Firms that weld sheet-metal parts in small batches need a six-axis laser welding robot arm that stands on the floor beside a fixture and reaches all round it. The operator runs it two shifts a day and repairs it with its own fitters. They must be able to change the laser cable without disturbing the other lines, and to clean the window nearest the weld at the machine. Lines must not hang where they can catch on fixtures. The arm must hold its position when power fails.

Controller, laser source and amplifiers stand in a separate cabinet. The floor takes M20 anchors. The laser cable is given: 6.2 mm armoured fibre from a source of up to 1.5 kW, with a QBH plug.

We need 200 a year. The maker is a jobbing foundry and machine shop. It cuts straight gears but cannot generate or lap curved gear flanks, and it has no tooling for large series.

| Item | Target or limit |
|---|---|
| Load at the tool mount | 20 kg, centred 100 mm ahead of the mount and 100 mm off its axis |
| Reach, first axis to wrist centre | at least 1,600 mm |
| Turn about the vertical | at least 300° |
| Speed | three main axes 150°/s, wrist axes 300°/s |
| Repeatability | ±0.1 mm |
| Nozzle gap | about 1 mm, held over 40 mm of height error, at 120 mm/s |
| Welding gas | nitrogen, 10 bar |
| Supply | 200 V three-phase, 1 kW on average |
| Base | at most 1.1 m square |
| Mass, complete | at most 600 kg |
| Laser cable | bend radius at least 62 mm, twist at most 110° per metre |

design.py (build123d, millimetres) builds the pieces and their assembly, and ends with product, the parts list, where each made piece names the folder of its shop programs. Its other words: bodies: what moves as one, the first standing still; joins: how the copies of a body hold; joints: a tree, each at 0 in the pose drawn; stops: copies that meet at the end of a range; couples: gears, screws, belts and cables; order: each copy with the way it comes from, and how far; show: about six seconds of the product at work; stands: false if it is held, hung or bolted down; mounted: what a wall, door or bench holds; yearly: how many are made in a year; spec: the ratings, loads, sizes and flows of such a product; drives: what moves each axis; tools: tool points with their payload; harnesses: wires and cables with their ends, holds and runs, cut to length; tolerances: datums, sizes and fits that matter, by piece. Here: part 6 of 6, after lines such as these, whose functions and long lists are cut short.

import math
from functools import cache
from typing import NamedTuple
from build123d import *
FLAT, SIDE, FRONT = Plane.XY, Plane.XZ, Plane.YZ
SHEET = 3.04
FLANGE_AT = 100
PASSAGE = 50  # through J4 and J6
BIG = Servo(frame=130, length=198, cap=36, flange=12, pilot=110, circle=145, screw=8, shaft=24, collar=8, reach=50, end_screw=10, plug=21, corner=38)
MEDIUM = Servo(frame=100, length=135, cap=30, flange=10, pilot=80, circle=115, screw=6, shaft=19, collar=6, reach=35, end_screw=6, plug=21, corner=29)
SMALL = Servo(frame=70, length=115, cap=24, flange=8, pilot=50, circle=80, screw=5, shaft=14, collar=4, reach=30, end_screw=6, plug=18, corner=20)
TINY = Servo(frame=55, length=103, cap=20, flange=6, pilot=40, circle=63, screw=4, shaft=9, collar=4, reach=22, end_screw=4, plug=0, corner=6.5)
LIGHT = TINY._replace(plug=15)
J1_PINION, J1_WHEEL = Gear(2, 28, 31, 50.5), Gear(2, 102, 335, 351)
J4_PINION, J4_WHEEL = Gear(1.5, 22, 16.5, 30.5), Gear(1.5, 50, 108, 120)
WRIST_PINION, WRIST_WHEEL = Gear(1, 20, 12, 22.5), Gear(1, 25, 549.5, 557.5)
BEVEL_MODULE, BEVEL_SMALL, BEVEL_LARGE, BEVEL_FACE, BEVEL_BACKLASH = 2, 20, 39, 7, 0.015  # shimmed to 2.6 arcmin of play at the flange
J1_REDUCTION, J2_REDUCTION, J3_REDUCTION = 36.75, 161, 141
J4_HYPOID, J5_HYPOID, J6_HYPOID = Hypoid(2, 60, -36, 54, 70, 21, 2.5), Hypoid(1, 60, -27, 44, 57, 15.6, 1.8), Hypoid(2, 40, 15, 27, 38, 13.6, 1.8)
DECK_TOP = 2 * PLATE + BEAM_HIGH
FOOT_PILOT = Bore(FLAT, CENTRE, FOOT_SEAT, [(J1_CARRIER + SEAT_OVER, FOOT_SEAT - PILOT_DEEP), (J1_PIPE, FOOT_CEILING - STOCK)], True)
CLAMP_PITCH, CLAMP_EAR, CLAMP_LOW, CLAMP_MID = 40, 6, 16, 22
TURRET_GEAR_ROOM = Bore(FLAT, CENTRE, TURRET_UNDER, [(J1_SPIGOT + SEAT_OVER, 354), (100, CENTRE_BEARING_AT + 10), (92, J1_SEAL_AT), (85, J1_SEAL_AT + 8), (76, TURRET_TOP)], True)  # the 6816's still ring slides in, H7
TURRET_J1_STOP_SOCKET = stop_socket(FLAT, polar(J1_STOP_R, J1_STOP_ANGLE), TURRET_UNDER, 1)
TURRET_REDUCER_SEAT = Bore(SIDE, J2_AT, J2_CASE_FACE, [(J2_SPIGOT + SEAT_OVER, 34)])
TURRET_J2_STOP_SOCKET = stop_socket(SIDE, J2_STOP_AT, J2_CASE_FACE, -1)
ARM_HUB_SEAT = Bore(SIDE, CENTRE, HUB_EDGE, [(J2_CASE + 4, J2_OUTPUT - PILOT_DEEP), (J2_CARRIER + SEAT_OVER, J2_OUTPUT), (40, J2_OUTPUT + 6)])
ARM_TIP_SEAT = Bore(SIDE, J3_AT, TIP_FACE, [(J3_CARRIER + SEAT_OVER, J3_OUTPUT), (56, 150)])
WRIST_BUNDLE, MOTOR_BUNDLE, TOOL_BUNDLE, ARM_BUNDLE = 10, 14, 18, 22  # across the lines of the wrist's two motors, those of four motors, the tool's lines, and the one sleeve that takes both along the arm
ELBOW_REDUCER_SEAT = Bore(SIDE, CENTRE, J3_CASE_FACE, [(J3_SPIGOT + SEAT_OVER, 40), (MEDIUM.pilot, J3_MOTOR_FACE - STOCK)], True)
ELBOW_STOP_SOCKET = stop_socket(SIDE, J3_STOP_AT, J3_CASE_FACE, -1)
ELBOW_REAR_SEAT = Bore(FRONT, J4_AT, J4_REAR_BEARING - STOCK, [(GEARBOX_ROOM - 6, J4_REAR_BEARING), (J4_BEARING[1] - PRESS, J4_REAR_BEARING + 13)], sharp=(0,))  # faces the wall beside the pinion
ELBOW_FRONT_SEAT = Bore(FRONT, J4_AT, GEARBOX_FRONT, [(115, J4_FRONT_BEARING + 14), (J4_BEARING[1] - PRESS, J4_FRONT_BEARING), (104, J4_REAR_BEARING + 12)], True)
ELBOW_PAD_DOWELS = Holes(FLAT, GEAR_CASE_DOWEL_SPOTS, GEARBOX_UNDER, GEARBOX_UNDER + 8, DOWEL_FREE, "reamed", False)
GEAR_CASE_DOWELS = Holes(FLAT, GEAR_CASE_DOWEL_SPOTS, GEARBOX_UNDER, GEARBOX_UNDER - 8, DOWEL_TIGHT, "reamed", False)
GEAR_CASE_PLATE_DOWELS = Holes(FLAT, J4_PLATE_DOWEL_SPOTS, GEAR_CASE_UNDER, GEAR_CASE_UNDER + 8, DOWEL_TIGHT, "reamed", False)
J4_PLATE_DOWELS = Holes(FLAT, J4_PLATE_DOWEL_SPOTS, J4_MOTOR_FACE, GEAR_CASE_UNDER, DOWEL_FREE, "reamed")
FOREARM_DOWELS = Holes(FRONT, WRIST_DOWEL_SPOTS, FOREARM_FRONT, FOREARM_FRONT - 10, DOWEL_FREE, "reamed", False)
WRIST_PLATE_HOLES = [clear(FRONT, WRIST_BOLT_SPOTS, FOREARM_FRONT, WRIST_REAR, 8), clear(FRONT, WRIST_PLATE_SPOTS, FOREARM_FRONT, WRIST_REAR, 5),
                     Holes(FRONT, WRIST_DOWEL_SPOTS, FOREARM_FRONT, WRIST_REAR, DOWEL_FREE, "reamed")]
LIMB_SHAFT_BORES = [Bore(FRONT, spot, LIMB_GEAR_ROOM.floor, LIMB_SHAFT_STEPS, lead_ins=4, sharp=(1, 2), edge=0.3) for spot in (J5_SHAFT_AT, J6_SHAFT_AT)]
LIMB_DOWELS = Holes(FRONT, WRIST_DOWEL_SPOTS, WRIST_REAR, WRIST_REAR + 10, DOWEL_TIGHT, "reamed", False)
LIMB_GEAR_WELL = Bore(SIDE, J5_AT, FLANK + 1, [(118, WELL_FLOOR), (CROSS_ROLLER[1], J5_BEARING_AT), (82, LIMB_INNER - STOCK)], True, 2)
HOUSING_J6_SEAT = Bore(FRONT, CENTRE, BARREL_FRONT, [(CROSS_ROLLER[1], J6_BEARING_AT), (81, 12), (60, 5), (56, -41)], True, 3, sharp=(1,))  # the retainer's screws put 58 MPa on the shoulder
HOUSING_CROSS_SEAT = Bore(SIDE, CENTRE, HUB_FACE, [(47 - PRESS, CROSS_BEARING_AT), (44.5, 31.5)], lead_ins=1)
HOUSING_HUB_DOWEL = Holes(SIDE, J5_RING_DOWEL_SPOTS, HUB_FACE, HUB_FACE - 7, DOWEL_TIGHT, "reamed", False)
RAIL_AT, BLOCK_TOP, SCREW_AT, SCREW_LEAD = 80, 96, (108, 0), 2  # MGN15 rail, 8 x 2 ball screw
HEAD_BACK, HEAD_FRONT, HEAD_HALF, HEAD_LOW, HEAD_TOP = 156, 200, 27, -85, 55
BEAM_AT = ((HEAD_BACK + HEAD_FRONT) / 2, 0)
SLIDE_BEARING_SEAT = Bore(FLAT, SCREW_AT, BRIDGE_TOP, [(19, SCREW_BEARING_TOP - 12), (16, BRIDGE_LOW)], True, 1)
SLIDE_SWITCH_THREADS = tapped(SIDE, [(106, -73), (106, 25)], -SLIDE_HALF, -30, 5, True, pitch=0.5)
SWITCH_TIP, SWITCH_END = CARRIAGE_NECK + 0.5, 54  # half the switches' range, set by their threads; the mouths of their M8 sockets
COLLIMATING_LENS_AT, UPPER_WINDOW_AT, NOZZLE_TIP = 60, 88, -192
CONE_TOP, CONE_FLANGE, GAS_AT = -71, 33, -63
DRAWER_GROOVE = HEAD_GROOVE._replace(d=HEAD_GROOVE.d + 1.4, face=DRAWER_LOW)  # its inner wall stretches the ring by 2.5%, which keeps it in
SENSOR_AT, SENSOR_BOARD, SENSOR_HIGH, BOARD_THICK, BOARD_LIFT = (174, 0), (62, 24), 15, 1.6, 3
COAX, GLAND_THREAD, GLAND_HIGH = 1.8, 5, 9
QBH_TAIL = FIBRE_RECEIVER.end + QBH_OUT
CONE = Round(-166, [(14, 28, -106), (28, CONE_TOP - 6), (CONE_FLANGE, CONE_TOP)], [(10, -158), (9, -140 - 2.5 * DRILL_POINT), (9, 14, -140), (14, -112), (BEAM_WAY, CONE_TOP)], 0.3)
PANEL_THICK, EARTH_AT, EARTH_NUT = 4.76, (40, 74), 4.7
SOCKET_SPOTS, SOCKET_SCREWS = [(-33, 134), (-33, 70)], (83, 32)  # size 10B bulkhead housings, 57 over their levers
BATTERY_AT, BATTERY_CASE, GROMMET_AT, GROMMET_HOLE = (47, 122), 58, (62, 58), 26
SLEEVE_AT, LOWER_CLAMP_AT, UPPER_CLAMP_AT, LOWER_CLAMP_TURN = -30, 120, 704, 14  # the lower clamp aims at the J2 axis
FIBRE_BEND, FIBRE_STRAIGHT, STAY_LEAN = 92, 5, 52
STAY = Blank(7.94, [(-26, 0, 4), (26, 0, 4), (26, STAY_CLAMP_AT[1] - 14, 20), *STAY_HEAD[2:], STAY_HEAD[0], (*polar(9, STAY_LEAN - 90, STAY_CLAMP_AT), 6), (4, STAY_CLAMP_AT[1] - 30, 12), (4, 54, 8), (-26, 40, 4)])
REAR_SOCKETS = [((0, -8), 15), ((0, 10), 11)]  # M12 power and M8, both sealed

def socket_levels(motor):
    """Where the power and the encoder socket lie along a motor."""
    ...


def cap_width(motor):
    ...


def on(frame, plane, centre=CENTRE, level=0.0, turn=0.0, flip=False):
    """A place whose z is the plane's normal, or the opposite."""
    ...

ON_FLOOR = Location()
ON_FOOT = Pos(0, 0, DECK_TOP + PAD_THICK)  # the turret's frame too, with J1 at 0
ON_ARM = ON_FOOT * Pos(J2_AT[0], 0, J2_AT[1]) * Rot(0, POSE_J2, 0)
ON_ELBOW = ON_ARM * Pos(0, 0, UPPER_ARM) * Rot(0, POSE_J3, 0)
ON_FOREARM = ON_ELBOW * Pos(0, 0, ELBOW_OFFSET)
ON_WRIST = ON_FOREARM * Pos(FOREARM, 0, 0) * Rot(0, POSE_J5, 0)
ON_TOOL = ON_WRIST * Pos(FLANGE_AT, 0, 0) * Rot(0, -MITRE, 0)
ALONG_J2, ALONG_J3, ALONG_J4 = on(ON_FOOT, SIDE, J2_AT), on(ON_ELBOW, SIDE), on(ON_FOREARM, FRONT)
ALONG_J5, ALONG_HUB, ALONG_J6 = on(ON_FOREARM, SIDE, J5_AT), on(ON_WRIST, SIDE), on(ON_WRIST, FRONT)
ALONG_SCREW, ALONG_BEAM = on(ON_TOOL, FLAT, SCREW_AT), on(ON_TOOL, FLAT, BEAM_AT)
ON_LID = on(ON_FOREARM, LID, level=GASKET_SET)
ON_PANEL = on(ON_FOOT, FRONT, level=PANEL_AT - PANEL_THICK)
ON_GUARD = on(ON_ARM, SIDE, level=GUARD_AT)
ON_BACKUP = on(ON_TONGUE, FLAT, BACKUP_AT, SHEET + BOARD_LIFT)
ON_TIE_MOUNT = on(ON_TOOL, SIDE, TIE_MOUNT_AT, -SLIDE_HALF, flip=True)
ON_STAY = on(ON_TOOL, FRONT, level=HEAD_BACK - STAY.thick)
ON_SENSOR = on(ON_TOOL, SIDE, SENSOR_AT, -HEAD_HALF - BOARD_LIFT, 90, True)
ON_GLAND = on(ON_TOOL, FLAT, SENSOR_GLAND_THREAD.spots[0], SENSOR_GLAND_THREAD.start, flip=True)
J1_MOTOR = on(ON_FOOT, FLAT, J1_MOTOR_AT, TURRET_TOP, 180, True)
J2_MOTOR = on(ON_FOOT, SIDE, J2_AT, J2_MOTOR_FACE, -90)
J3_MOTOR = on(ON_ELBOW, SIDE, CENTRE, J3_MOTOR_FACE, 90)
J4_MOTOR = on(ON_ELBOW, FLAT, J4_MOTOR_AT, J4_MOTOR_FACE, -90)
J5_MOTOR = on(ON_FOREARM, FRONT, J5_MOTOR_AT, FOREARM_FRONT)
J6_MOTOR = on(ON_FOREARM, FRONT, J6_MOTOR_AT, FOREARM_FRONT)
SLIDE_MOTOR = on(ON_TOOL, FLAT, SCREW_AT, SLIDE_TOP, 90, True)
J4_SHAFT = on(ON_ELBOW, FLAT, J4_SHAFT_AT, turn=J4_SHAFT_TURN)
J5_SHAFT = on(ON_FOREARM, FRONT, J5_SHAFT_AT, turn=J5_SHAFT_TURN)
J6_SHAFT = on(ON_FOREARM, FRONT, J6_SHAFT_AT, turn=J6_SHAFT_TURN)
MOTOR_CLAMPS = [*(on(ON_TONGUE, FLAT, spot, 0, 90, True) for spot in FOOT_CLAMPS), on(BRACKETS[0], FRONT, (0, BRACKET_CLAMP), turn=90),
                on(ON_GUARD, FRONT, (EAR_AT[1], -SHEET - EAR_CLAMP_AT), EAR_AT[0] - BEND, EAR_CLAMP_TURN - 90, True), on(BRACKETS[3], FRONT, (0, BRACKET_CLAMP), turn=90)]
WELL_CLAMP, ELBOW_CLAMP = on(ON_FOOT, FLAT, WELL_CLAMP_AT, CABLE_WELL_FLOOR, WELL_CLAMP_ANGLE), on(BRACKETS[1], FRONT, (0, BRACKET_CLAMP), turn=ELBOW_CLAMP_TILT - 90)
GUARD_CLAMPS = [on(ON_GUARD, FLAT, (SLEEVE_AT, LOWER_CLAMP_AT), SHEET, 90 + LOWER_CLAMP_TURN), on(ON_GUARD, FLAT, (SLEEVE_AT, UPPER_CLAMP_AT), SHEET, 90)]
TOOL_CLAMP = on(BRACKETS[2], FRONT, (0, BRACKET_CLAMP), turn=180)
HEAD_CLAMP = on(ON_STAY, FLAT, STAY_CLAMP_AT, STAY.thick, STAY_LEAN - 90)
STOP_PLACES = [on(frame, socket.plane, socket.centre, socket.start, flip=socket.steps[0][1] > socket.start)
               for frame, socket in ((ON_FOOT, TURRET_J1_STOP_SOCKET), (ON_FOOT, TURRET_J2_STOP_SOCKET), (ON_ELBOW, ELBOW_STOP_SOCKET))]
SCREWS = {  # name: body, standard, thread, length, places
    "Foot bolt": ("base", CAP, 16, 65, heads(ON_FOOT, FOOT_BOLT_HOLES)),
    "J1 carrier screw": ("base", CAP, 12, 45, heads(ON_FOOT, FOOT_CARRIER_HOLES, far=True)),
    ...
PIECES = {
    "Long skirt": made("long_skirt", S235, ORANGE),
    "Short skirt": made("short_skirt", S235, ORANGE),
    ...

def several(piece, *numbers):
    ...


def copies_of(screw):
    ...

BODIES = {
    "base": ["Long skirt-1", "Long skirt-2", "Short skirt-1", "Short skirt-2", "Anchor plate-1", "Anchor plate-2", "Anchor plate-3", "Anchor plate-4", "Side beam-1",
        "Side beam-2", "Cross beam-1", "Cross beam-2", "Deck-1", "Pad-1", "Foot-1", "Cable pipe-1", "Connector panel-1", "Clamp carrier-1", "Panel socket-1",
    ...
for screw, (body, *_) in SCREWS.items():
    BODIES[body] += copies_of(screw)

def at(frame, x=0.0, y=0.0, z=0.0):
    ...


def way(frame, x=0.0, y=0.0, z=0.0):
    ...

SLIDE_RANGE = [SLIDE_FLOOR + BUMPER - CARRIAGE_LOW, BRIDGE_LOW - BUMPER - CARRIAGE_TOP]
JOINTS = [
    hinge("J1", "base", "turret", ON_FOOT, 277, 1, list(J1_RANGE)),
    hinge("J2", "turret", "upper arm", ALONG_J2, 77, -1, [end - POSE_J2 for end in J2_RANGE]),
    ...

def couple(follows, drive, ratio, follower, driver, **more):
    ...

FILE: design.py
COUPLES = [
    couple("J1 input", "J1", -J1_REDUCTION, "J1 reducer input-1", "J1 reducer carrier-1", unit=True),
    couple("J1 rotor", "J1 input", -J1_WHEEL.teeth / J1_PINION.teeth, "J1 pinion-1", "Centre gear-1"),
    couple("J2 rotor", "J2", J2_REDUCTION, "J2 input gear-1", "J2 reducer carrier-1", unit=True),
    couple("J3 rotor", "J3", -J3_REDUCTION, "J3 input gear-1", "J3 reducer carrier-1", unit=True),
    couple("J4 shaft", "J4", -J4_HYPOID.ratio, "J4 hypoid pinion-1", "J4 hypoid ring-1", unit=True),
    couple("J4 rotor", "J4 shaft", -J4_WHEEL.teeth / J4_PINION.teeth, "J4 pinion-1", "J4 wheel-1"),
    couple("J5 shaft", "J5", J5_HYPOID.ratio, "J5 hypoid pinion-1", "J5 hypoid ring-1", unit=True),
    couple("J5 rotor", "J5 shaft", -WRIST_WHEEL.teeth / WRIST_PINION.teeth, "Wrist pinion-1", "Wrist wheel-1"),
    # J5 turns the J6 train too, as the J6 ring lies on its axis; the controller cancels this, and only the drive says so
    couple("cross shaft", "J6", -BEVEL_LARGE / BEVEL_SMALL, "Bevel pinion-1", "Bevel ring-1"),
    couple("J6 shaft", "cross shaft", J6_HYPOID.ratio, "J6 hypoid pinion-1", "J6 hypoid ring-1", unit=True),
    couple("J6 rotor", "J6 shaft", -WRIST_WHEEL.teeth / WRIST_PINION.teeth, "Wrist pinion-2", "Wrist wheel-2"),
    couple("slide rotor", "slide", -360 / SCREW_LEAD, "Ball screw-1", "Ball nut-1", unit=True),
]


def drive(joint, rated, peak, speed, **more):
    motor = joint.capitalize()
    return {"joint": joint, "by": [f"{motor} stator-1", f"{motor} rotor-1"], "rated": rated, "peak": peak, "speed": speed, "brake": True, **more}


# Rated: at most motor torque x ratio x efficiency. Peak: the amplifier's limit, set to what the reducers, the J4 and J5 pinions' bearings,
# the J6 bevel teeth and the slide's guide bear. The wrist's allowed loads are 44, 44 and 22 N m. J2's peak tilts J1 with 3290 N m of the 3920 allowed.
DRIVES = [drive("J1", 980, 2450, 195), drive("J2", 1225, 3060, 175), drive("J3", 412, 1029, 180), drive("J4", 90, 150, 360),
          drive("J5", 62, 125, 360), drive("J6", 40, 55, 550, **{"with": "J5"}), drive("slide", 300, 380, 150)]

# ---------------------------------------------------------------- joins


def joined(how, host, *guests):
    return [[guest, host, how] for guest in guests]


JOINS = [
    # fillet welds: MAG on the steel frame, TIG on the aluminium bracket
    *joined("weld", "Side beam-1", "Anchor plate-1", "Anchor plate-2", "Cross beam-1", "Cross beam-2", "Short skirt-1", "Long skirt-1", "Long skirt-2"),
    *joined("weld", "Side beam-2", "Anchor plate-3", "Anchor plate-4", "Cross beam-1", "Cross beam-2", "Short skirt-2", "Long skirt-1", "Long skirt-2"),
    *joined("weld", "Deck-1", "Side beam-1", "Side beam-2", "Cross beam-1", "Cross beam-2"),
    *joined("weld", "Bracket tube-1", "Bracket disc-1", "Bracket plate-1"),
    *joined("press", "Deck-1", *several("Anchor cap", 1, 2, 3, 4), "Foot dowel-1", "Diamond pin-1"),
    *joined("press", "Turret-1", "Pipe seal-1", "Stop pin-1", "Stop pin-2"),
    *([f"Stop sleeve-{k}", f"Stop pin-{k}", "press"] for k in (1, 2, 3)),
    *joined("press", "J1 reducer input-1", "Centre bearing inner-1"),
    *joined("press", "Upper arm-1", "Core plug-1", "Core plug-2", "Core plug-3"),
    *joined("press", "Elbow housing-1", "J4 bearing outer-1", "J4 bearing outer-2", "J4 front seal-1", "Stop pin-3"),
    *joined("press", "Spindle-1", "J4 bearing inner-1", "J4 bearing inner-2"),
    *joined("press", "Gearbox cover-1", "J4 rear seal-1"),
    *joined("press", "Gear case-1", *(f"Short dowel-{k}" for k in (1, 2, 3, 4))),
    *joined("press", "J4 hypoid pinion-1", "Pinion bearing inner-1", "Pinion bearing inner-2"),
    *joined("press", "Wrist arm-1", "Forearm pipe-1", "Wrist seal-1", "Long dowel-1", "Long dowel-2", "Needle bearing-1", "Needle bearing-2"),
    *joined("press", "J5 hypoid pinion-1", "Shaft bearing inner-1", "Shaft bearing inner-2", "Tail bearing inner-1"),
    *joined("press", "J6 hypoid pinion-1", "Shaft bearing inner-3", "Shaft bearing inner-4", "Tail bearing inner-2"),
    *joined("press", "Bevel pinion-1", "Cross bearing inner-1", "Cross bearing inner-2"),
    *joined("press", "Wrist housing-1", "J6 rear seal-1", "Seal sleeve-1", "Cross bearing outer-1", "Cross bearing outer-2", "Short dowel-6"),
    *joined("press", "J6 retainer-1", "Wrist seal-2"),
    *joined("press", "Tool flange-1", "Short dowel-5"),
    *joined("clamp", "Coupling-1", "Ball screw-1", "Slide rotor-1"),
    *joined("glue", "Slide frame-1", "Bumper-1", "Bumper-2"),
]

# ---------------------------------------------------------------- order of assembly


def first(*copies):
    return {"put": list(copies)}


def put(copies, frame, travel):
    """The copies come along the frame's z: from above if travel is positive."""
    return {"put": [copies] if isinstance(copies, str) else copies, "from": way(frame, z=travel), "travel": abs(travel)}


def fasten(screw, which=slice(None), travel=0):
    _, _, _, length, places = SCREWS[screw]
    return put(copies_of(screw)[which], places[which][0], travel or length + 2)


def group(name, *steps):
    return {"group": name, "steps": list(steps)}


def rings(bearing, k=1):
    return [f"{bearing} inner-{k}", f"{bearing} outer-{k}"]

def lock_nuts(number, clamp, count=2):
    return put(several("Lock nut M5", *range(number, number + count)), clamp, -12)


def motor_group(axis, place, screw, *on_shaft):
    return group(f"{axis} motor", first(f"{axis} stator-1", f"{axis} rotor-1", f"{axis} encoder-1"), put(f"{axis} motor O-ring-1", place, 60), *(put(copy, place, 60) for copy in on_shaft), fasten(screw))


def stop(k):
    place = STOP_PLACES[k - 1]
    return group(f"J{k} stop", first(f"Stop pin-{k}"), put(f"Stop sleeve-{k}", place, -60)), put(f"@J{k} stop", place, 40)


def shaft_group(axis, k, place):
    return group(f"{axis} shaft", first(f"{axis} hypoid pinion-1"), *(put(rings("Shaft bearing", n), place, -180) for n in (2 * k, 2 * k - 1)), put(f"Shaft sleeve-{k}", place, -160),
                 put(f"Bearing tube-{k}", place, -160), put(rings("Tail bearing", k), place, -40), put(f"Wheel key-{k}", on(place, FRONT), 10))


ACROSS, TOOL_FRONT, TOOL_SIDE = on(ON_FLOOR, SIDE), on(ON_TOOL, FRONT), on(ON_TOOL, SIDE)
# Anaerobic flange sealant goes on the metal joints of the J4 motor plate and the wrist motor plate, and on the pilots of the J6 retainer and the bevel ring. It is not drawn
# Each gear set is tried with its shim and gets the thickness that leaves 0.03 to 0.06 of backlash. The cable clamps' lids are latched when their lines lie in them.
# The cross bearings' shim is chosen after the J5 shim, 0.02 thicker than the gap under the ring's spigot. Each bearing tube is faced to stand proud of the gear room's floor by the nip.
ORDER = [
    first(*several("Anchor plate", 1, 2, 3, 4)), put(several("Side beam", 1, 2), ON_FLOOR, 60), put(several("Cross beam", 1, 2), ON_FLOOR, 60),
    put(several("Short skirt", 1, 2), ON_FLOOR, 100), put(several("Long skirt", 1, 2), ON_FLOOR, 100), put("Deck-1", ON_FLOOR, 60), put("Pad-1", ON_FLOOR, 40),
    put(["Foot dowel-1", "Diamond pin-1"], ON_FLOOR, 50), put(several("Anchor cap", 1, 2, 3, 4), ON_FLOOR, 20),
    group("pad bracket", first("Cable bracket-3"), put("Tool cable clamp-1", TOOL_CLAMP, 20), fasten("Tool clamp screw"), lock_nuts(7, TOOL_CLAMP)),
    put("@pad bracket", ON_FLOOR, 20), fasten("Pad bracket screw"),
    # J1
    group("J1 reducer", first("J1 reducer case-1", "J1 reducer carrier-1", "J1 reducer input-1"), put("J1 case O-ring-1", ON_FOOT, 70), put("J1 carrier O-ring-1", ON_FOOT, -10),
          put("Centre gear-1", ON_FOOT, 50), fasten("Centre gear screw, thread lock"), put(rings("Centre bearing"), ON_FOOT, 30)),
    group("foot", first("Foot-1"), put("Stop horn-1", ON_FOOT, 30), fasten("Stop horn screw")),
    group("pedestal", first("Turret-1"), *stop(1), *stop(2), put("Pipe seal-1", ON_FOOT, -80), put("@J1 reducer", ON_FOOT, -80), fasten("J1 case screw"),
          put("@foot", ON_FOOT, -90), fasten("J1 carrier screw"), put("Pipe O-ring-1", ON_FOOT, -20), put("Cable pipe-1", ON_FOOT, -400), fasten("Pipe screw")),
    put("@pedestal", ON_FOOT, 100), fasten("Foot bolt"), put("Screw plug-4", ON_FOOT, 20), put(several("Screw plug", 5, 6), ACROSS, -20),
    put("Turret cable clamp-1", WELL_CLAMP, 20), fasten("Turret clamp screw", slice(2)),
    group("motor bracket", first("Cable bracket-1"), put("Motor cable clamp-3", MOTOR_CLAMPS[2], 20), fasten("Turret clamp screw", slice(2, 4)), lock_nuts(9, MOTOR_CLAMPS[2])),
    put("@motor bracket", ON_FOOT, 30), fasten("Turret bracket screw, thread lock"), put("Apron-1", ON_FOOT, 60), fasten("Apron screw"),
    motor_group("J1", J1_MOTOR, "J1 pinion screw, thread lock", "J1 pinion-1", "Washer M10-1"), put("@J1 motor", J1_MOTOR, -90), fasten("J1 motor screw"),
    # J2
    group("J2 reducer", first("J2 reducer case-1", "J2 reducer carrier-1"), put("J2 case O-ring-1", ALONG_J2, -60), put("J2 carrier O-ring-1", ALONG_J2, 10)),
    put("@J2 reducer", ALONG_J2, 70), fasten("J2 case screw"),
    motor_group("J2", J2_MOTOR, "J2 input screw, thread lock", "J2 input gear-1"), put("@J2 motor", J2_MOTOR, -150), fasten("J2 motor screw"),
    group("J3 reducer", first("J3 reducer case-1", "J3 reducer carrier-1"), put("J3 case O-ring-1", ALONG_J3, -60), put("J3 carrier O-ring-1", ALONG_J3, 10)),
    group("upper arm", first("Upper arm-1"), put(several("Core plug", 1, 2, 3), ACROSS, -20), put("@J3 reducer", ACROSS, -20), fasten("J3 carrier screw")),
    put("@upper arm", ACROSS, 60), fasten("Shoulder bolt"), put(several("Screw plug", 1, 2), ACROSS, 60),
    group("harness guard", first("Harness guard-1"),
          *(step for k, (clamp, place) in enumerate(zip(("Shoulder cable clamp-1", "Arm cable clamp-1", "Motor cable clamp-4"), (*GUARD_CLAMPS, MOTOR_CLAMPS[3])))
            for step in (put(clamp, place, 30), fasten("Arm clamp screw", slice(2 * k, 2 * k + 2)))),
          lock_nuts(11, GUARD_CLAMPS[0]), lock_nuts(13, GUARD_CLAMPS[1]), lock_nuts(17, MOTOR_CLAMPS[3])),
    put("@harness guard", ACROSS, 20), fasten("Harness guard screw"),
    # J3 and J4
    group("elbow", first("Elbow housing-1"), *stop(3)), put("@elbow", ACROSS, -80), put(several("Hard washer M6", *range(1, 17)), ACROSS, -40), fasten("J3 case screw"), put("Screw plug-7", ACROSS, -20),
    motor_group("J3", J3_MOTOR, "J3 input screw, thread lock", "J3 input gear-1"), put("@J3 motor", J3_MOTOR, -120), fasten("J3 motor screw"),
    group("spindle", first("Spindle-1"), put(rings("J4 bearing", 2), ALONG_J4, -150), put("Spindle spacer-1", ALONG_J4, -140)),
    put("@spindle", ALONG_J4, 170), put(rings("J4 bearing", 1), ALONG_J4, -100), put("J4 front seal-1", ALONG_J4, 20),
    group("forearm", first("Forearm-1"), put(["Inner spindle O-ring-1", "Outer spindle O-ring-1"], ALONG_J4, -10)),
    put("J4 shim-1", ALONG_J4, -100), put("J4 hypoid ring-1", ALONG_J4, -100), put("@forearm", ALONG_J4, 20), fasten("Spindle screw, thread lock"),
    motor_group("J4", J4_MOTOR, "J4 pinion screw, thread lock", "J4 pinion-1", "Washer M6-1"),
    group("J4 shaft", first("J4 hypoid pinion-1"), put(rings("Pinion bearing", 2), ON_ELBOW, -70)),
    group("gear case", first("Gear case-1"), put(several("Short dowel", 1, 2), ON_ELBOW, 20), put(several("Short dowel", 3, 4), ON_ELBOW, -20),
          put("@J4 shaft", ON_ELBOW, 70), put(rings("Pinion bearing", 1), ON_ELBOW, -40), {"put": ["J4 key-1"], "path": [[8 * v for v in way(J4_SHAFT, x=1)], [30 * v for v in way(J4_SHAFT, z=-1)]]},
          put("J4 wheel-1", ON_ELBOW, -40), put("Bearing nut-1", ON_ELBOW, -20), put("J4 motor plate-1", ON_ELBOW, -20), fasten("J4 plate screw"),
          put("Screw plug-8", ON_ELBOW, -20), put("Gear case O-ring-1", ON_ELBOW, 60), put("@J4 motor", ON_ELBOW, -50), fasten("J4 motor screw, thread lock")),
    put("@gear case", ON_ELBOW, -60), put(several("Hard washer M6", *range(17, 21)), ON_ELBOW, -10), fasten("Gear case screw, thread lock", travel=260),
    group("gearbox cover", first("Gearbox cover-1"), put("J4 rear seal-1", ALONG_J4, -20), put("Gearbox cover O-ring-1", ALONG_J4, 20)),
    put("@gearbox cover", ALONG_J4, -30), fasten("Gearbox cover screw"),
    group("elbow bracket", first("Cable bracket-2"), put("Elbow cable clamp-1", ELBOW_CLAMP, 30), fasten("Elbow clamp screw", slice(2)), lock_nuts(15, ELBOW_CLAMP)),
    put("@elbow bracket", ALONG_J4, -20), fasten("Elbow bracket screw, thread lock"),
    group("cheek bracket", first("Cable bracket-4"), put("Motor cable clamp-5", MOTOR_CLAMPS[4], 20), fasten("Elbow clamp screw", slice(2, 4)), lock_nuts(19, MOTOR_CLAMPS[4])),
    put("@cheek bracket", ACROSS, -20), fasten("Cheek bracket screw"),
    put("Screw plug-3", ON_ELBOW, 20), put("Sight glass-1", ACROSS, -20),
    # J5 and J6
    group("cross shaft", first("Bevel pinion-1"), put(rings("Cross bearing", 1), ALONG_HUB, 60), put(rings("Cross bearing", 2), ALONG_HUB, 60), put("Cross shaft shim-1", ALONG_HUB, 40),
          put("Cross key-1", on(ALONG_HUB, FRONT), 20)),
    group("J6 retainer", first("J6 retainer-1"), put("Wrist seal-2", ALONG_J6, 20)),
    group("flange", first("Tool flange-1"), put("Short dowel-5", ALONG_J6, 20), put("@J6 retainer", ALONG_J6, -80), put(rings("Wrist bearing", 2), ALONG_J6, -70), put("Wrist shim-1", ALONG_J6, -60),
          put("Bevel ring-1", ALONG_J6, -60), fasten("Bevel ring screw, thread lock")),
    group("wrist housing", first("Wrist housing-1"), put(["Seal sleeve-1", "Short dowel-6"], ALONG_HUB, 20), put("J6 rear seal-1", ALONG_J6, 70), put("@cross shaft", ALONG_HUB, 50), put("@flange", ALONG_J6, 70),
          fasten("J6 retainer screw"), put("Screw plug-11", ON_WRIST, 20)),
    shaft_group("J5", 1, J5_SHAFT), shaft_group("J6", 2, J6_SHAFT),
    motor_group("J5", J5_MOTOR, "J5 pinion screw, thread lock", "Wrist pinion-1", "Washer M4-1"), motor_group("J6", J6_MOTOR, "J6 pinion screw, thread lock", "Wrist pinion-2", "Washer M4-2"),
    group("wrist", first("Wrist arm-1"), put("Wrist seal-1", ALONG_J5, -20), put(rings("Wrist bearing", 1), ALONG_J5, 60), put("J5 retainer-1", ALONG_J5, 50), fasten("J5 retainer screw, thread lock"),
          put("Forearm pipe-1", ALONG_J4, 230), put("@wrist housing", ALONG_J5, -60), put(["J5 shim-1", "Cross bearing shim-1"], ALONG_J5, 50), put("J5 hypoid ring-1", ALONG_J5, 50), fasten("J5 ring screw, thread lock"),
          put(several("Needle bearing", 1, 2), ALONG_J4, -240), put(several("Needle spacer", 1, 2), ALONG_J4, -230), put("@J5 shaft", ALONG_J4, -280), put("@J6 shaft", ALONG_J4, -290),
          put("Keeper plate-1", ALONG_J4, -30), fasten("Keeper screw, thread lock"), put(several("Wrist wheel", 1, 2), ALONG_J4, -30), put(several("Bearing nut", 2, 3), ALONG_J4, -20),
          put("J6 hypoid ring-1", ALONG_J5, 50), fasten("J6 ring screw, thread lock"), put("Wrist cover gasket-1", ALONG_J5, 30),
          put("Wrist cover-1", ALONG_J5, 30), fasten("Wrist cover screw"), put("Sight glass-2", ON_LID, 20), put(several("Screw plug", 9, 10), ON_FOREARM, -20),
          put(several("Long dowel", 1, 2), ALONG_J4, -20), put("Wrist motor plate-1", ALONG_J4, -160), fasten("Wrist plate screw"),
          put("@J5 motor", ALONG_J4, -40), put("@J6 motor", ALONG_J4, -40), fasten("Wrist motor screw, thread lock")),
    put("@wrist", ALONG_J4, 160), put(several("Hard washer M8", 1, 2, 3, 4), ALONG_J4, 10), fasten("Wrist bolt"),
    # tool
    group("tool bracket", first("Bracket disc-1"), put("Bracket tube-1", TOOL_FRONT, 30), put("Bracket plate-1", TOOL_FRONT, 20)), put("@tool bracket", ALONG_J6, 20), fasten("Tool screw"),
    put("Slide frame-1", TOOL_FRONT, 20), fasten("Slide screw"), put(["Rail-1", "Rail block-1"], TOOL_FRONT, 70), fasten("Rail screw", slice(0, 3, 2)),
    {**fasten("Rail screw", slice(1, 2)), "aside": {"Rail block-1": [40 * v for v in way(ON_TOOL, z=1)]}}, put(several("Bumper", 1, 2), TOOL_FRONT, 50),
    put("Carriage-1", TOOL_FRONT, 60), fasten("Carriage screw"), put(rings("Screw bearing", 1), ON_TOOL, 90), put(rings("Screw bearing", 2), ON_TOOL, 90),
    put("Screw keeper-1", TOOL_FRONT, 50), fasten("Slide keeper screw"), put(["Ball screw-1", "Ball nut-1"], ON_TOOL, -200), fasten("Ball nut screw"),
    put("Ball screw lock nut-1", ON_TOOL, 80), put("Coupling-1", ON_TOOL, 50), put(["Slide stator-1", "Slide rotor-1", "Slide encoder-1"], ON_TOOL, 40), fasten("Slide motor screw"),
    put(several("Limit switch", 1, 2), TOOL_SIDE, -20), put("Tie mount-1", TOOL_SIDE, -20), fasten("Tie mount screw"),
    group("collimator", first("Collimator-1"), *(put(f"{piece}-1", ON_TOOL, -75) for piece in ("Collimating lens", "Lens spacer", "Focusing lens", "Lens gasket", "Lens ring", "Focus ring")),
          *(put(copy, ON_TOOL, 40) for copy in ("Upper window-1", "Lens gasket-2", "Lens ring-2", "Fibre receiver-1"))),
    group("drawer", first("Window drawer-1"), *(put(copy, ON_TOOL, 20) for copy in ("Lens gasket-3", "Lower window-1", "Lens ring-3")), put("Head O-ring-2", ON_TOOL, -10)),
    group("head", first("Head body-1"), put("@collimator", ON_TOOL, 70), fasten("Focus lock screw"),
          {"put": ["@drawer"], "path": [way(ON_TOOL, 0, -1.1, 1), [55 * v for v in way(ON_TOOL, x=1)]]}, fasten("Drawer screw"),
          *(put(copy, ON_TOOL, -110) for copy in ("Head O-ring-1", "Nozzle cone-1", "Cone nut-1", "Ceramic ring-1", "Nozzle-1")), *(fasten("Centring screw", slice(k, k + 1), 15) for k in range(4)),
          put(several("Board spacer", 5, 6), ON_SENSOR, 10), put("Sensor board-1", ON_SENSOR, 10), fasten("Sensor board screw"),
          put("Fibre stay-1", TOOL_FRONT, -20), fasten("Stay screw")),
    put("@head", TOOL_FRONT, 20), fasten("Head screw"), {**put("Fibre plug-1", ON_TOOL, 30), "turn": {"at": at(ALONG_BEAM), "axis": way(ON_TOOL, z=1), "angle": -90}},
    put("Head cable clamp-1", ON_TOOL, 80), fasten("Head clamp screw"),
    # connector panel and covers
    group("panel", first("Connector panel-1"), put("Grommet-1", ON_PANEL, -10), put("Clamp carrier-1", ON_PANEL, 10), fasten("Clamp carrier screw"), put(several("Lock nut M5", 1, 2), ON_PANEL, 12),
          fasten("Earth stud"), put("Earth nut-1", ON_PANEL, -15),
          put(["Panel socket-1", "Panel socket-2", "Battery case-1"], ON_PANEL, -60), fasten("Socket screw"),
          put(several("Board spacer", 1, 2, 3, 4), ON_BACKUP, 10), put("Backup board-1", ON_BACKUP, 10), fasten("Backup board screw"),
          put(several("Motor cable clamp", 1, 2), ACROSS, 30), fasten("Foot clamp screw"), lock_nuts(3, MOTOR_CLAMPS[0], 4)),
    put("@panel", ON_PANEL, -250), fasten("Panel screw"), put(several("Cell", 1, 2, 3, 4), ON_PANEL, -60), put("Battery cap-1", ON_PANEL, -20), fasten("Battery cap screw"), put("Earth nut-2", ON_PANEL, -10),
    put("Elbow guard-1", ALONG_J4, 130), fasten("Elbow guard screw", travel=220), put("Motor cover-1", ACROSS, 50), fasten("Motor cover screw"), fasten("Motor cover rear screw"),
    group("sensor cover", first("Sensor cover-1"), put("Coax gland-1", ON_GLAND, 15)),
    put("@sensor cover", ON_SENSOR, 20), fasten("Sensor cover screw"), put("Gas elbow-1", TOOL_SIDE, -20),
]

# ---------------------------------------------------------------- wiring

# The controller, the laser and the height control stand in a cabinet of their own.
#   200 V, three phases, from the six-axis amplifier: J1 and J2 13 A each through the first socket; J3 6 A, J4 3.5 A, J5 and J6 2.6 A each through the second.
#   24 V from the amplifier's brake outputs, 0.4 to 0.9 A a brake, beside each motor's phases. The brakes close without current.
#   5 V, 0.2 A an encoder, and its serial pair in a screened cable from the amplifier's encoder inputs. Each screen has a contact at both ends.
#   6 V, under 1 mA, from the four C cells through the backup board to each of the six encoders.
#   Through the grommet, unbroken to their plugs at the tool: the fibre, cooling water, gas, the slide's motor (200 V, 1.6 A), brake and encoder
#   from the height control's drive, its two limit switches (24 V, 10 mA) and the gap sensor (12 V, 15 mA, buffered I2C).
#   Earth: a core to each motor, whose frame is screwed to bare metal of its link, and a 4 mm2 wire to the stud on the foot's panel.
#   The cabinet's breakers and fuses guard the 200 V, 24 V, 12 V and 5 V rails; the backup board has its own fuse.
#   The stop buttons on cabinet and pendant open the amplifiers' contactors and brake outputs on two channels, and shut the beam off.
WINDINGS = {"J1": ("2.5 mm2", 13, 0.9), "J2": ("2.5 mm2", 13, 0.9), "J3": ("1 mm2", 6, 0.7), "J4": ("0.5 mm2", 3.5, 0.5), "J5": ("0.5 mm2", 2.6, 0.4),
            "J6": ("0.5 mm2", 2.6, 0.4)}  # wire, amps a phase, amps of the brake
PHASES = [("U", "red"), ("V", "white"), ("W", "black"), ("PE", "green-yellow")]
ENCODER_CORES = [("5V", "brown", 0.2), ("0V", "white", 0.2), ("SD+", "green", 0.02), ("SD-", "yellow", 0.02)]
SLIDE_CORES = [("Z_U", "red", 1.6), ("Z_V", "white", 1.6), ("Z_W", "black", 1.6), ("PE", "green-yellow", 0), ("Z_BK+", "yellow", 0.3), ("Z_BK-", "blue", 0.3)]
SENSOR_CORES = [("GND", "screen", 0), ("SCL", "yellow", 0.012), ("SDA", "green", 0.012), ("GND", "white", 0.04), ("+12V", "brown", 0.015)]


def motor_wires(axis, source, pin):
    size, amps, brake = WINDINGS[axis]
    lines = [(net, f"{size} PTFE 600 V {colour}", amps * (net != "PE")) for net, colour in PHASES] + [("BK+", "AWG22 PTFE yellow", brake), ("BK-", "AWG22 PTFE blue", brake)]
    return [[net if net == "PE" else f"{axis}_{net}", f"{source}.{pin + k}", f"{axis} power.{k + 1}", wire, load] for k, (net, wire, load) in enumerate(lines)]


def cores(pin, lines):
    return [[net, str(pin + k), str(k + 1), colour, amps] for k, (net, colour, amps) in enumerate(lines)]


def encoder_cable(axis, source, pin, mm2=0.14, d=3.8):
    return {"kind": f"2x2x{mm2} screened robot cable", "d": d, "from": source, "to": f"{axis} encoder",
            "cores": [*cores(pin, [(f"{axis}_{net}", *core) for net, *core in ENCODER_CORES]), [f"{axis}_SCREEN", str(pin + 4), "8", "screen", 0]]}


def backup_wires(*axes):
    return [wire for k, axis in enumerate(axes) for wire in ([f"{axis}_BAT", f"backup.{2 * k + 1}", f"{axis} encoder.5", "AWG28 PTFE orange", 0.001],
                                                             ["GND", f"backup.{2 * k + 2}", f"{axis} encoder.6", "AWG28 PTFE grey", 0.001])]


def side_sockets(axis, name, place, motor, plug, exit):
    power, encoder = socket_levels(motor)
    both = {"out": way(place, x=1), "exit": way(place, *exit)}
    return {f"{axis} power": {"on": f"{name} stator-1", "by": plug, "at": at(place, motor.frame / 2 + 8, 0, power), **both},
            f"{axis} encoder": {"on": f"{name} encoder-1", "by": "M8 8", "at": at(place, cap_width(motor) / 2 + 8, 0, encoder), **both}}


def rear_sockets(axis, place):
    return {f"{axis} {kind}": {"on": f"{axis} encoder-1", "by": plug, "at": at(place, *spot, -TINY.length - TINY.cap - 3), "out": way(place, z=-1), "keyed": "colour of the ring"}
            for kind, plug, (spot, _) in zip(("power", "encoder"), ("M12 power 6", "M8 8"), REAR_SOCKETS)}


def panel_socket(k, across, down, pitch):
    """The insert's crimp contacts, row by row."""
    (y, z), spots = SOCKET_SPOTS[k], [((a - (across - 1) / 2) * pitch, ((down - 1) / 2 - b) * pitch) for b in range(down) for a in range(across)]
    return {"on": f"Panel socket-{k + 1}", "by": "lead", "at": at(ON_PANEL, y, z, 8), "out": way(ON_PANEL, z=1), "fitted_in_place": True,
            "pins": {str(n + 1): at(ON_PANEL, y + u, z + v, 8) for n, (u, v) in enumerate(spots)}}


def clamped(copy, place, high=CLAMP_MID):
    return {"by": copy, "at": at(place, z=high), "along": way(place, x=1)}


def fork(frame, point, along):
    return {"at": at(frame, *point), "along": way(frame, *along)}


def led(frame, *points):
    return [at(frame, *p) for p in points]


def sleeved(*via):
    """A closed sheath, wherever a run lies outside the castings."""
    return {"via": list(via), "cover": "sleeve"}


def braided(*via):
    return {"via": list(via), "cover": "braid"}


def tied(*via):
    return {"via": list(via), "cover": "ties"}


BATTERY_HARNESS = {
    "name": "Battery", "after": "Backup board screw-1",
    "ends": {"holder": {"on": "Battery case-1", "by": "lead", "at": at(ON_PANEL, *BATTERY_AT, 49), "out": way(ON_PANEL, z=1), "row": way(ON_PANEL, y=1), "pitch": 3},
             "board": {"board": "Backup board-1", "ref": "J1"}},
    "runs": [{"via": ["holder", 65, "board"], "cover": "twisted"}],
    "wires": [["CELLS", "holder.1", "board.1", "AWG24 red", 0.001], ["GND", "holder.2", "board.2", "AWG24 black", 0.001]],
}
SERVICE_LOOP = [(31, -30, 180), (36, -72, 192), (36, -118, 158), (32, -126, 92), (26, -78, 44), (20, -27, 84), (15, -23, 165), (14, -16, 230)]  # in the foot, one on each side; takes up the turn of J1
TURRET_HARNESS = {
    "name": "Turret", "after": "J2 motor screw-1",  # the loop lets its lower end be wired to the panel before that goes on
    "ends": {"panel": panel_socket(0, 6, 4, 7), "backup": {"board": "Backup board-1", "ref": "J2"},
             **side_sockets("J1", "J1", J1_MOTOR, BIG, "M17 6", (0, -1, 0)), **side_sockets("J2", "J2", J2_MOTOR, BIG, "M17 6", (0, 0, 1))},
    "holds": {"foot": clamped("Motor cable clamp-2", MOTOR_CLAMPS[1]), "turret": clamped("Motor cable clamp-3", MOTOR_CLAMPS[2]),
              "J1 fork": fork(ON_FOOT, (-85, 45, 540), (-1, 0.7, 0.8)), "J2 fork": fork(ON_FOOT, (118, 105, 425), (0.6, 1, 0))},
    "runs": [tied("panel", 205, *led(ON_FOOT, (-110, -28, 110), (-58, -18, 82)), "foot"),
             tied("backup", 130, *led(ON_FOOT, (-35, 36, 90), (-12, 12, 95), (-26, -12, 115)), "foot"),
             braided("foot", 745, *led(ON_FOOT, *((-x, y, z) for x, y, z in SERVICE_LOOP[:-1]), (-20, -8, 225), (-22, -4, 310), (-21, 14, 385)), "turret"),
             sleeved("turret", 124, "J1 fork"), sleeved("J1 fork", 100, "J1 power"), sleeved("J1 fork", 110, "J1 encoder"),
             sleeved("turret", 250, *led(ON_FOOT, (0, 38, 490), (60, 46, 455)), "J2 fork"), sleeved("J2 fork", 80, "J2 power"),
             sleeved("J2 fork", 135, *led(ON_FOOT, (122, 175, 440)), "J2 encoder")],
    "wires": motor_wires("J1", "panel", 1) + motor_wires("J2", "panel", 7) + backup_wires("J1", "J2"),
    "cables": [encoder_cable("J1", "panel", 13), encoder_cable("J2", "panel", 19)],
}
UPPER_AXES = ("J3", "J4", "J5", "J6")
FIBRE = 6.2  # the slim armoured cable of a 1 to 1.5 kW source
TOOL_LOOP = [(-30, 90, 28), (50, 105, 12), (120, 60, 12), (132, -20, 18), (90, -68, 62), (45, -48, 130), (14, -8, 195)]
MOTOR_ENDS = {"panel": panel_socket(1, 9, 5, 5), "backup": {"board": "Backup board-1", "ref": "J3"},
              **side_sockets("J3", "J3", J3_MOTOR, MEDIUM, "M17 6", (0, -1, 0)), **side_sockets("J4", "J4", J4_MOTOR, SMALL, "M12 power 6", (0, -1, 0)),
              **rear_sockets("J5", J5_MOTOR), **rear_sockets("J6", J6_MOTOR)}
TOOL_ENDS = {"cabinet": {"by": "open", "at": at(ON_FLOOR, -440, 470, DECK_TOP + TOOL_BUNDLE / 2 + 1), "out": way(ON_FLOOR, 0.3, -1), "pitch": 0},
             **side_sockets("Z", "Slide", SLIDE_MOTOR, LIGHT, "M12 power 6", (0, -1, 0)),
             **{f"limit {k + 1}": {"on": f"Limit switch-{k + 1}", "by": "M8 3", "at": at(ON_TOOL, x, SWITCH_END, z), "out": way(ON_TOOL, y=1), "exit": way(ON_TOOL, -1 + k, 0, 1), "keyed": "length of the lead"}
                for k, (x, z) in enumerate(SLIDE_SWITCH_THREADS.spots)},
             "fibre": {"on": "Fibre plug-1", "by": "lead", "at": at(ALONG_BEAM, z=QBH_TAIL), "out": way(ON_TOOL, z=1)},
             "gas": {"on": "Gas elbow-1", "by": "fitting", "at": at(ALONG_BEAM, 0, 49, GAS_AT + 14), "out": way(ON_TOOL, z=1)},
             "sensor": {"board": "Sensor board-1", "ref": "J1"}}
# A clamp behind the grommet takes any pull from outside. The motors' and the tool's lines each lie loose in a braid, in a loop that takes up the turn of J1.
FOOT_RUNS = [tied("panel", 275, *led(ON_FOOT, (-100, -18, 50), (-20, -6, 48), (26, -10, 90)), "foot"),
             tied("backup", 155, *led(ON_FOOT, (-30, 38, 75), (5, 15, 85), (26, -10, 110)), "foot"),
             braided("foot", 765, *led(ON_FOOT, *SERVICE_LOOP, (14, -4, 330), (0, -18, 390)), "turret"),
             sleeved("cabinet", 590, *led(ON_FOOT, (-380, 250, 0), (-290, 100, 40), (-175, *GROMMET_AT)), "pad"),
             braided("pad", 1100, *led(ON_FOOT, *TOOL_LOOP, (5, 16, 250), (0, 21, 315), (-10, 0, 376)), "turret")]
# From the turret up the arm all lie in one sleeve. It zips open, so that the fibre can be changed alone. The motors' lines leave it under the tip, and cross J3 in a loop behind the elbow.
ARM_RUNS = [sleeved("turret", 465, *led(ON_FOOT, (-18, -135, 398), (18, -195, 390), (85, -235, 408), (110, -238, 465), (90, -230, 525)), "shoulder"),
            sleeved("shoulder", 401, "arm fork"), sleeved("arm fork", 183, "upper arm"), sleeved("arm fork", 156, *led(ON_ARM, (-60, -221, 585)), "ear"),
            sleeved("ear", 445, *led(ON_ELBOW, (20, -100, -165), (-65, -70, -120), (-125, -25, -35)), "cheek")]
MOTOR_RUNS = [sleeved("cheek", 205, *led(ON_ELBOW, (-115, 108, 20), (-70, 135, 60)), "elbow fork"), sleeved("elbow fork", 235, *led(ON_ELBOW, (-2, 115, 160), (-18, 75, 225)), "elbow"),
              sleeved("elbow fork", 175, *led(ON_ELBOW, (20, 118, 130), (58, 104, 112)), "J3 power"), sleeved("elbow fork", 165, *led(ON_ELBOW, (20, 130, 116), (52, 138, 84)), "J3 encoder"),
              sleeved("elbow fork", 275, *led(ON_ELBOW, (28, 98, 112), (66, 55, 75), (80, 22, 15)), "J4 power"),
              sleeved("elbow fork", 305, *led(ON_ELBOW, (32, 106, 115), (70, 70, 65), (85, 42, -22)), "J4 encoder"),
              braided("elbow", 500, *led(ON_FOREARM, (90, -6, -10), (240, -2, -16), (390, 14, -29)), "forearm"),
              braided("forearm", 165, *led(ON_FOREARM, (498, -3, -42), (465, -23, -54)), "wrist fork"),
              ["wrist fork", 90, *led(ON_FOREARM, (342, -42, -48)), "J5 power"], ["wrist fork", 85, *led(ON_FOREARM, (354, -43, -38)), "J5 encoder"],
              ["wrist fork", 115, *led(ON_FOREARM, (340, -40, -20)), "J6 power"], ["wrist fork", 145, *led(ON_FOREARM, (342, -34, -22), (348, -48, 18)), "J6 encoder"]]
# The tool's lines slide and turn freely in the forearm, so that their whole length from the upper arm takes up the twist of J4 and J6.
# Their slack for J5 and J6 lies in a flat bow on the side of the wrist cover, level with the top of the slide's motor.
WRIST_BOW = [(-255, -54, 119), (-188, -119, 170), (-117, -179, 221), (-35, -223, 272), (62, -215, 307), (137, -143, 299)]
TOOL_RUNS = [sleeved("upper arm", 1920, *led(ON_ELBOW, (-65, -225, 0), (-120, -160, 75), (-128, -65, 145), (-70, 0, 200), (20, 10, 235)),
                     *led(ON_FOREARM, (100, 2, 6), (410, -8, 0), (610, 10, 0)), *led(ON_TOOL, *WRIST_BOW), "stay"),
             sleeved("stay", round(FIBRE_BEND * math.radians(STAY_LEAN)) + 2 * FIBRE_STRAIGHT, "fibre"), sleeved("stay", 149, "stay tie"),
             ["stay tie", 180, *led(ON_TOOL, (166, 47, 55)), "gas"], ["stay tie", 77, "head"], ["head", 20, "sensor"],
             sleeved("stay tie", 280, *led(ON_TOOL, (153, 48, 55), (148, 52, 0), (114, 52, -26), (78, 50, 5)), "slide"),  # hangs in a U for the slide's travel
             ["slide", 190, *led(ON_TOOL, (64, 56, 150)), "Z power"], ["slide", 230, *led(ON_TOOL, (56, 50, 190)), "Z encoder"],
             ["slide", 220, *led(ON_TOOL, (65, 62, 80), (68, 74, 0)), "limit 1"], ["slide", 120, *led(ON_TOOL, (92, 58, 84)), "limit 2"]]
ARM_HARNESS = {
    "name": "Arm", "after": "Head clamp screw-1",  # before the panel, whose slot then drops over the tool's lines
    "ends": {**MOTOR_ENDS, **TOOL_ENDS},
    "holds": {"foot": clamped("Motor cable clamp-1", MOTOR_CLAMPS[0]), "pad": clamped("Tool cable clamp-1", TOOL_CLAMP), "turret": clamped("Turret cable clamp-1", WELL_CLAMP),
              "shoulder": clamped("Shoulder cable clamp-1", GUARD_CLAMPS[0], CLAMP_LOW), "arm fork": fork(ON_GUARD, (SLEEVE_AT, 520, SHEET + CLAMP_LOW), (0, 1, 0)),
              "upper arm": clamped("Arm cable clamp-1", GUARD_CLAMPS[1], CLAMP_LOW), "ear": clamped("Motor cable clamp-4", MOTOR_CLAMPS[3]), "cheek": clamped("Motor cable clamp-5", MOTOR_CLAMPS[4]),
              "elbow fork": fork(ON_ELBOW, (-28, 130, 98), (0.8, -0.2, 0.6)), "elbow": clamped("Elbow cable clamp-1", ELBOW_CLAMP, CLAMP_LOW),
              "forearm": {"tie": "Forearm pipe-1", "at": at(ON_FOREARM, 470, 16, -27.5), "along": way(ON_FOREARM, x=1)},  # far forward, so that J4 twists a long stretch
              "wrist fork": fork(ON_FOREARM, (385, -22, -52), (-1, 0, 0)), "stay": clamped("Head cable clamp-1", HEAD_CLAMP),
              "stay tie": {"tie": "Fibre stay-1", "at": at(ON_STAY, 33.5, 125, STAY.thick / 2), "along": way(ON_TOOL, z=1)},
              "slide": {"tie": "Tie mount-1", "at": at(ON_TIE_MOUNT, 0, 8, 11), "along": way(ON_TIE_MOUNT, y=1)},
              # silicone seals this cable into the sensor cover's slot
              "head": {"by": "glue", "on": "Head body-1", "at": at(ON_TOOL, SENSOR_AT[0], HEAD_HALF + 4, HEAD_TOP - 2), "along": way(ON_TOOL, z=1)}},
    "runs": FOOT_RUNS + ARM_RUNS + MOTOR_RUNS + TOOL_RUNS,
    "wires": [wire for k, axis in enumerate(UPPER_AXES) for wire in motor_wires(axis, "panel", 6 * k + 1)] + backup_wires(*UPPER_AXES),
    "cables": [*(encoder_cable(axis, "panel", 5 * k + 25) for k, axis in enumerate(UPPER_AXES)),
               {"kind": "6x0.34 screened robot cable 600 V", "d": 6, "from": "cabinet", "to": "Z power", "cores": cores(1, SLIDE_CORES)},  # its screen ends on the plug's shell
               encoder_cable("Z", "cabinet", 7, 0.34, 4.8),
               *({"kind": "3x0.14 robot cable", "d": 2.9, "from": "cabinet", "to": f"limit {k}", "amps": 0.01} for k in (1, 2)),
               {"kind": "4x0.14 screened robot cable", "d": 3.8, "from": "cabinet", "to": "sensor", "cores": cores(12, SENSOR_CORES)},
               {"kind": "black armoured laser fibre for robots", "d": FIBRE, "from": "cabinet", "to": "fibre"},
               *({"kind": f"black PU hose 4x2.5, water {flow}", "d": 4, "from": "cabinet", "to": "fibre"} for flow in ("in", "back")),
               {"kind": "black PA12 hose 6x4, 15 bar at 60 C", "d": 6, "from": "cabinet", "to": "gas"}],
}
NOZZLE_HARNESS = {
    "name": "Nozzle", "after": "Fibre plug-1",
    "ends": {"ring": {"on": "Ceramic ring-1", "by": "lead", "at": at(ALONG_BEAM, 0, 6.6, CONE.start - 3), "out": way(ON_TOOL, 0, 1, 1), "pitch": 0},
             "board": {"board": "Sensor board-1", "ref": "J2", "fitted_in_place": True}},
    "holds": {"gland": {"by": "Coax gland-1", "at": at(ON_GLAND, z=GLAND_HIGH / 2), "along": way(ON_TOOL, z=1), "after": "Sensor cover screw-1"}},
    "runs": [["ring", 116, *led(ALONG_BEAM, (-4, 18, -130), (-10, 30, -95)), "gland"], ["gland", 28, "board"]],
    "cables": [{"kind": "black PTFE coax RG178", "d": COAX, "from": "ring", "to": "board", "cores": cores(1, [("GUARD", "screen", 0.001), ("NOZZLE", "white", 0.001)])}],
}
EARTH_HARNESS = {
    "name": "Earth", "after": "Battery cap screw-1",
    "ends": {"stud": {"on": "Earth stud-1", "by": "ring M5", "at": at(ON_PANEL, *EARTH_AT, -EARTH_NUT), "out": way(ON_PANEL, -0.3, -1), "row": way(ON_PANEL, z=-1)},
             "cabinet": {"by": "open", "at": at(ON_PANEL, 24, 20, -60), "out": way(ON_PANEL, z=1)}},
    "runs": [["stud", 90, *led(ON_PANEL, (27, 30, -14)), "cabinet"]],
    "wires": [["PE", "stud.1", "cabinet.1", "4 mm2 green-yellow"]],
}
HARNESSES = [BATTERY_HARNESS, TURRET_HARNESS, ARM_HARNESS, NOZZLE_HARNESS, EARTH_HARNESS]


def placed_closely(*patterns):
    """Dowel holes within 0.02 of their true position, each way."""
    return [{"at": list(holes.plane.from_local_coords((*spot, (holes.start + holes.end) / 2))), "position": 0.04} for holes in patterns for spot in holes.spots]


def seat(bore, step=0, within=0.0, **more):
    """A step of a bore, within so much of its size each way."""
    levels = [bore.start, *(level for _, level in bore.steps)]
    return {"at": list(bore.plane.from_local_coords((*bore.centre, (levels[step] + levels[step + 1]) / 2))), "d": bore.steps[step][0], **({"size": [-within, within]} if within else {}), **more}


def shoulder(bore, step):
    """The floor of a step, on which a ring is clamped."""
    (d, level), (u, v) = bore.steps[step], bore.centre
    return {"at": list(bore.plane.from_local_coords((u + d / 2 - 0.6, v, level))), "place": 0.05}

CLOSE_FEATURES = {
    "Foot": [seat(FOOT_PILOT, 0, 0.03)],
    "Turret": [seat(TURRET_GEAR_ROOM, 0, 0.03), seat(TURRET_REDUCER_SEAT, 0, 0.03), seat(TURRET_J1_STOP_SOCKET, 0, 0.01), seat(TURRET_J2_STOP_SOCKET, 0, 0.01)],
    "Upper arm": [seat(ARM_HUB_SEAT, 1, 0.03), seat(ARM_TIP_SEAT, 0, 0.03)],
    "Elbow housing": [*placed_closely(ELBOW_PAD_DOWELS), seat(ELBOW_REDUCER_SEAT, 0, 0.03), seat(ELBOW_STOP_SOCKET, 0, 0.01), seat(ELBOW_FRONT_SEAT, 1, 0.02, position=0.06), seat(ELBOW_REAR_SEAT, 1, 0.02, position=0.06)],
    "Gear case": placed_closely(GEAR_CASE_DOWELS, GEAR_CASE_PLATE_DOWELS),
    "J4 motor plate": placed_closely(J4_PLATE_DOWELS),
    "Forearm": placed_closely(FOREARM_DOWELS),
    "Wrist motor plate": placed_closely(WRIST_PLATE_HOLES[-1]),
    "Wrist arm": [*placed_closely(LIMB_DOWELS), *(seat(bore, step, 0.01, position=0.04) for bore in LIMB_SHAFT_BORES for step in (0, 3)), shoulder(LIMB_GEAR_WELL, 0), shoulder(LIMB_GEAR_WELL, 1)],
    "Tool flange": [{"at": [0, 0, FLANGE_AT - 2], "d": PASSAGE, "size": [0, 0.025]}],
    "Slide frame": [seat(SLIDE_BEARING_SEAT, 0, 0.01), shoulder(SLIDE_BEARING_SEAT, 0)],
    "Window drawer": [{"at": [BEAM_AT[0] + sum(DRAWER_GROOVE.radii) / 2, 0, DRAWER_GROOVE.floor], "place": 0.05}],
    "Wrist housing": [*placed_closely(HOUSING_HUB_DOWEL), shoulder(HOUSING_J6_SEAT, 0), shoulder(HOUSING_CROSS_SEAT, 0)],
}
TOLERANCES = {piece: {"general": "ISO 2768-mK", "features": features} for piece, features in CLOSE_FEATURES.items()}
ARM_GRAMS = 250000
BASE_GRAMS, TOOL_GRAMS = 275000, 5000  # estimates

product = {
    "name": "Six-axis laser welding robot arm",
    "yearly": 200,
    "pieces": PIECES,
    "bodies": BODIES,
    "joins": JOINS,
    "joints": JOINTS,
    "couples": COUPLES,
    "drives": DRIVES,
    "stops": [{"joint": "slide", "at": end, "between": ["Carriage-1", f"Bumper-{k + 1}"]} for k, end in enumerate(SLIDE_RANGE)],
    "tools": [{"on": "Tool flange-1", "at": at(ALONG_J6, z=FLANGE_AT), "payload_kg": 20}],
    "harnesses": HARNESSES,
    "order": ORDER,
    "tolerances": TOLERANCES,
    "stands": False,
    "mounted": several("Anchor plate", 1, 2, 3, 4),
    "show": [{"move": {"J1": -35, "J2": 68, "J3": -42, "J5": -26}, "seconds": 1.5},
             {"move": {"slide": -10}, "seconds": 0.4},
             {"move": {"J1": 25, "slide": -5}, "seconds": 1.8, "steady": True},
             {"move": {"J1": 35, "J2": 55, "J3": -25, "J4": 60, "J5": 5, "J6": -70}, "seconds": 1.3},
             {"move": {"slide": 35}, "seconds": 0.4},
             {"move": {"J1": 0, "J2": 0, "J3": 0, "J4": 0, "J5": 0, "J6": 0, "slide": 0}, "seconds": 1.5}],
    "spec": {"grams": ARM_GRAMS + BASE_GRAMS + TOOL_GRAMS, "volts": 200, "watts": 1000,
             "flows": [{"of": "nitrogen", "bar": 10, "in": at(ALONG_BEAM, 0, 49, GAS_AT + 6), "out": at(ALONG_BEAM, z=NOZZLE_TIP + 1), "bore": 1.5}]},
}
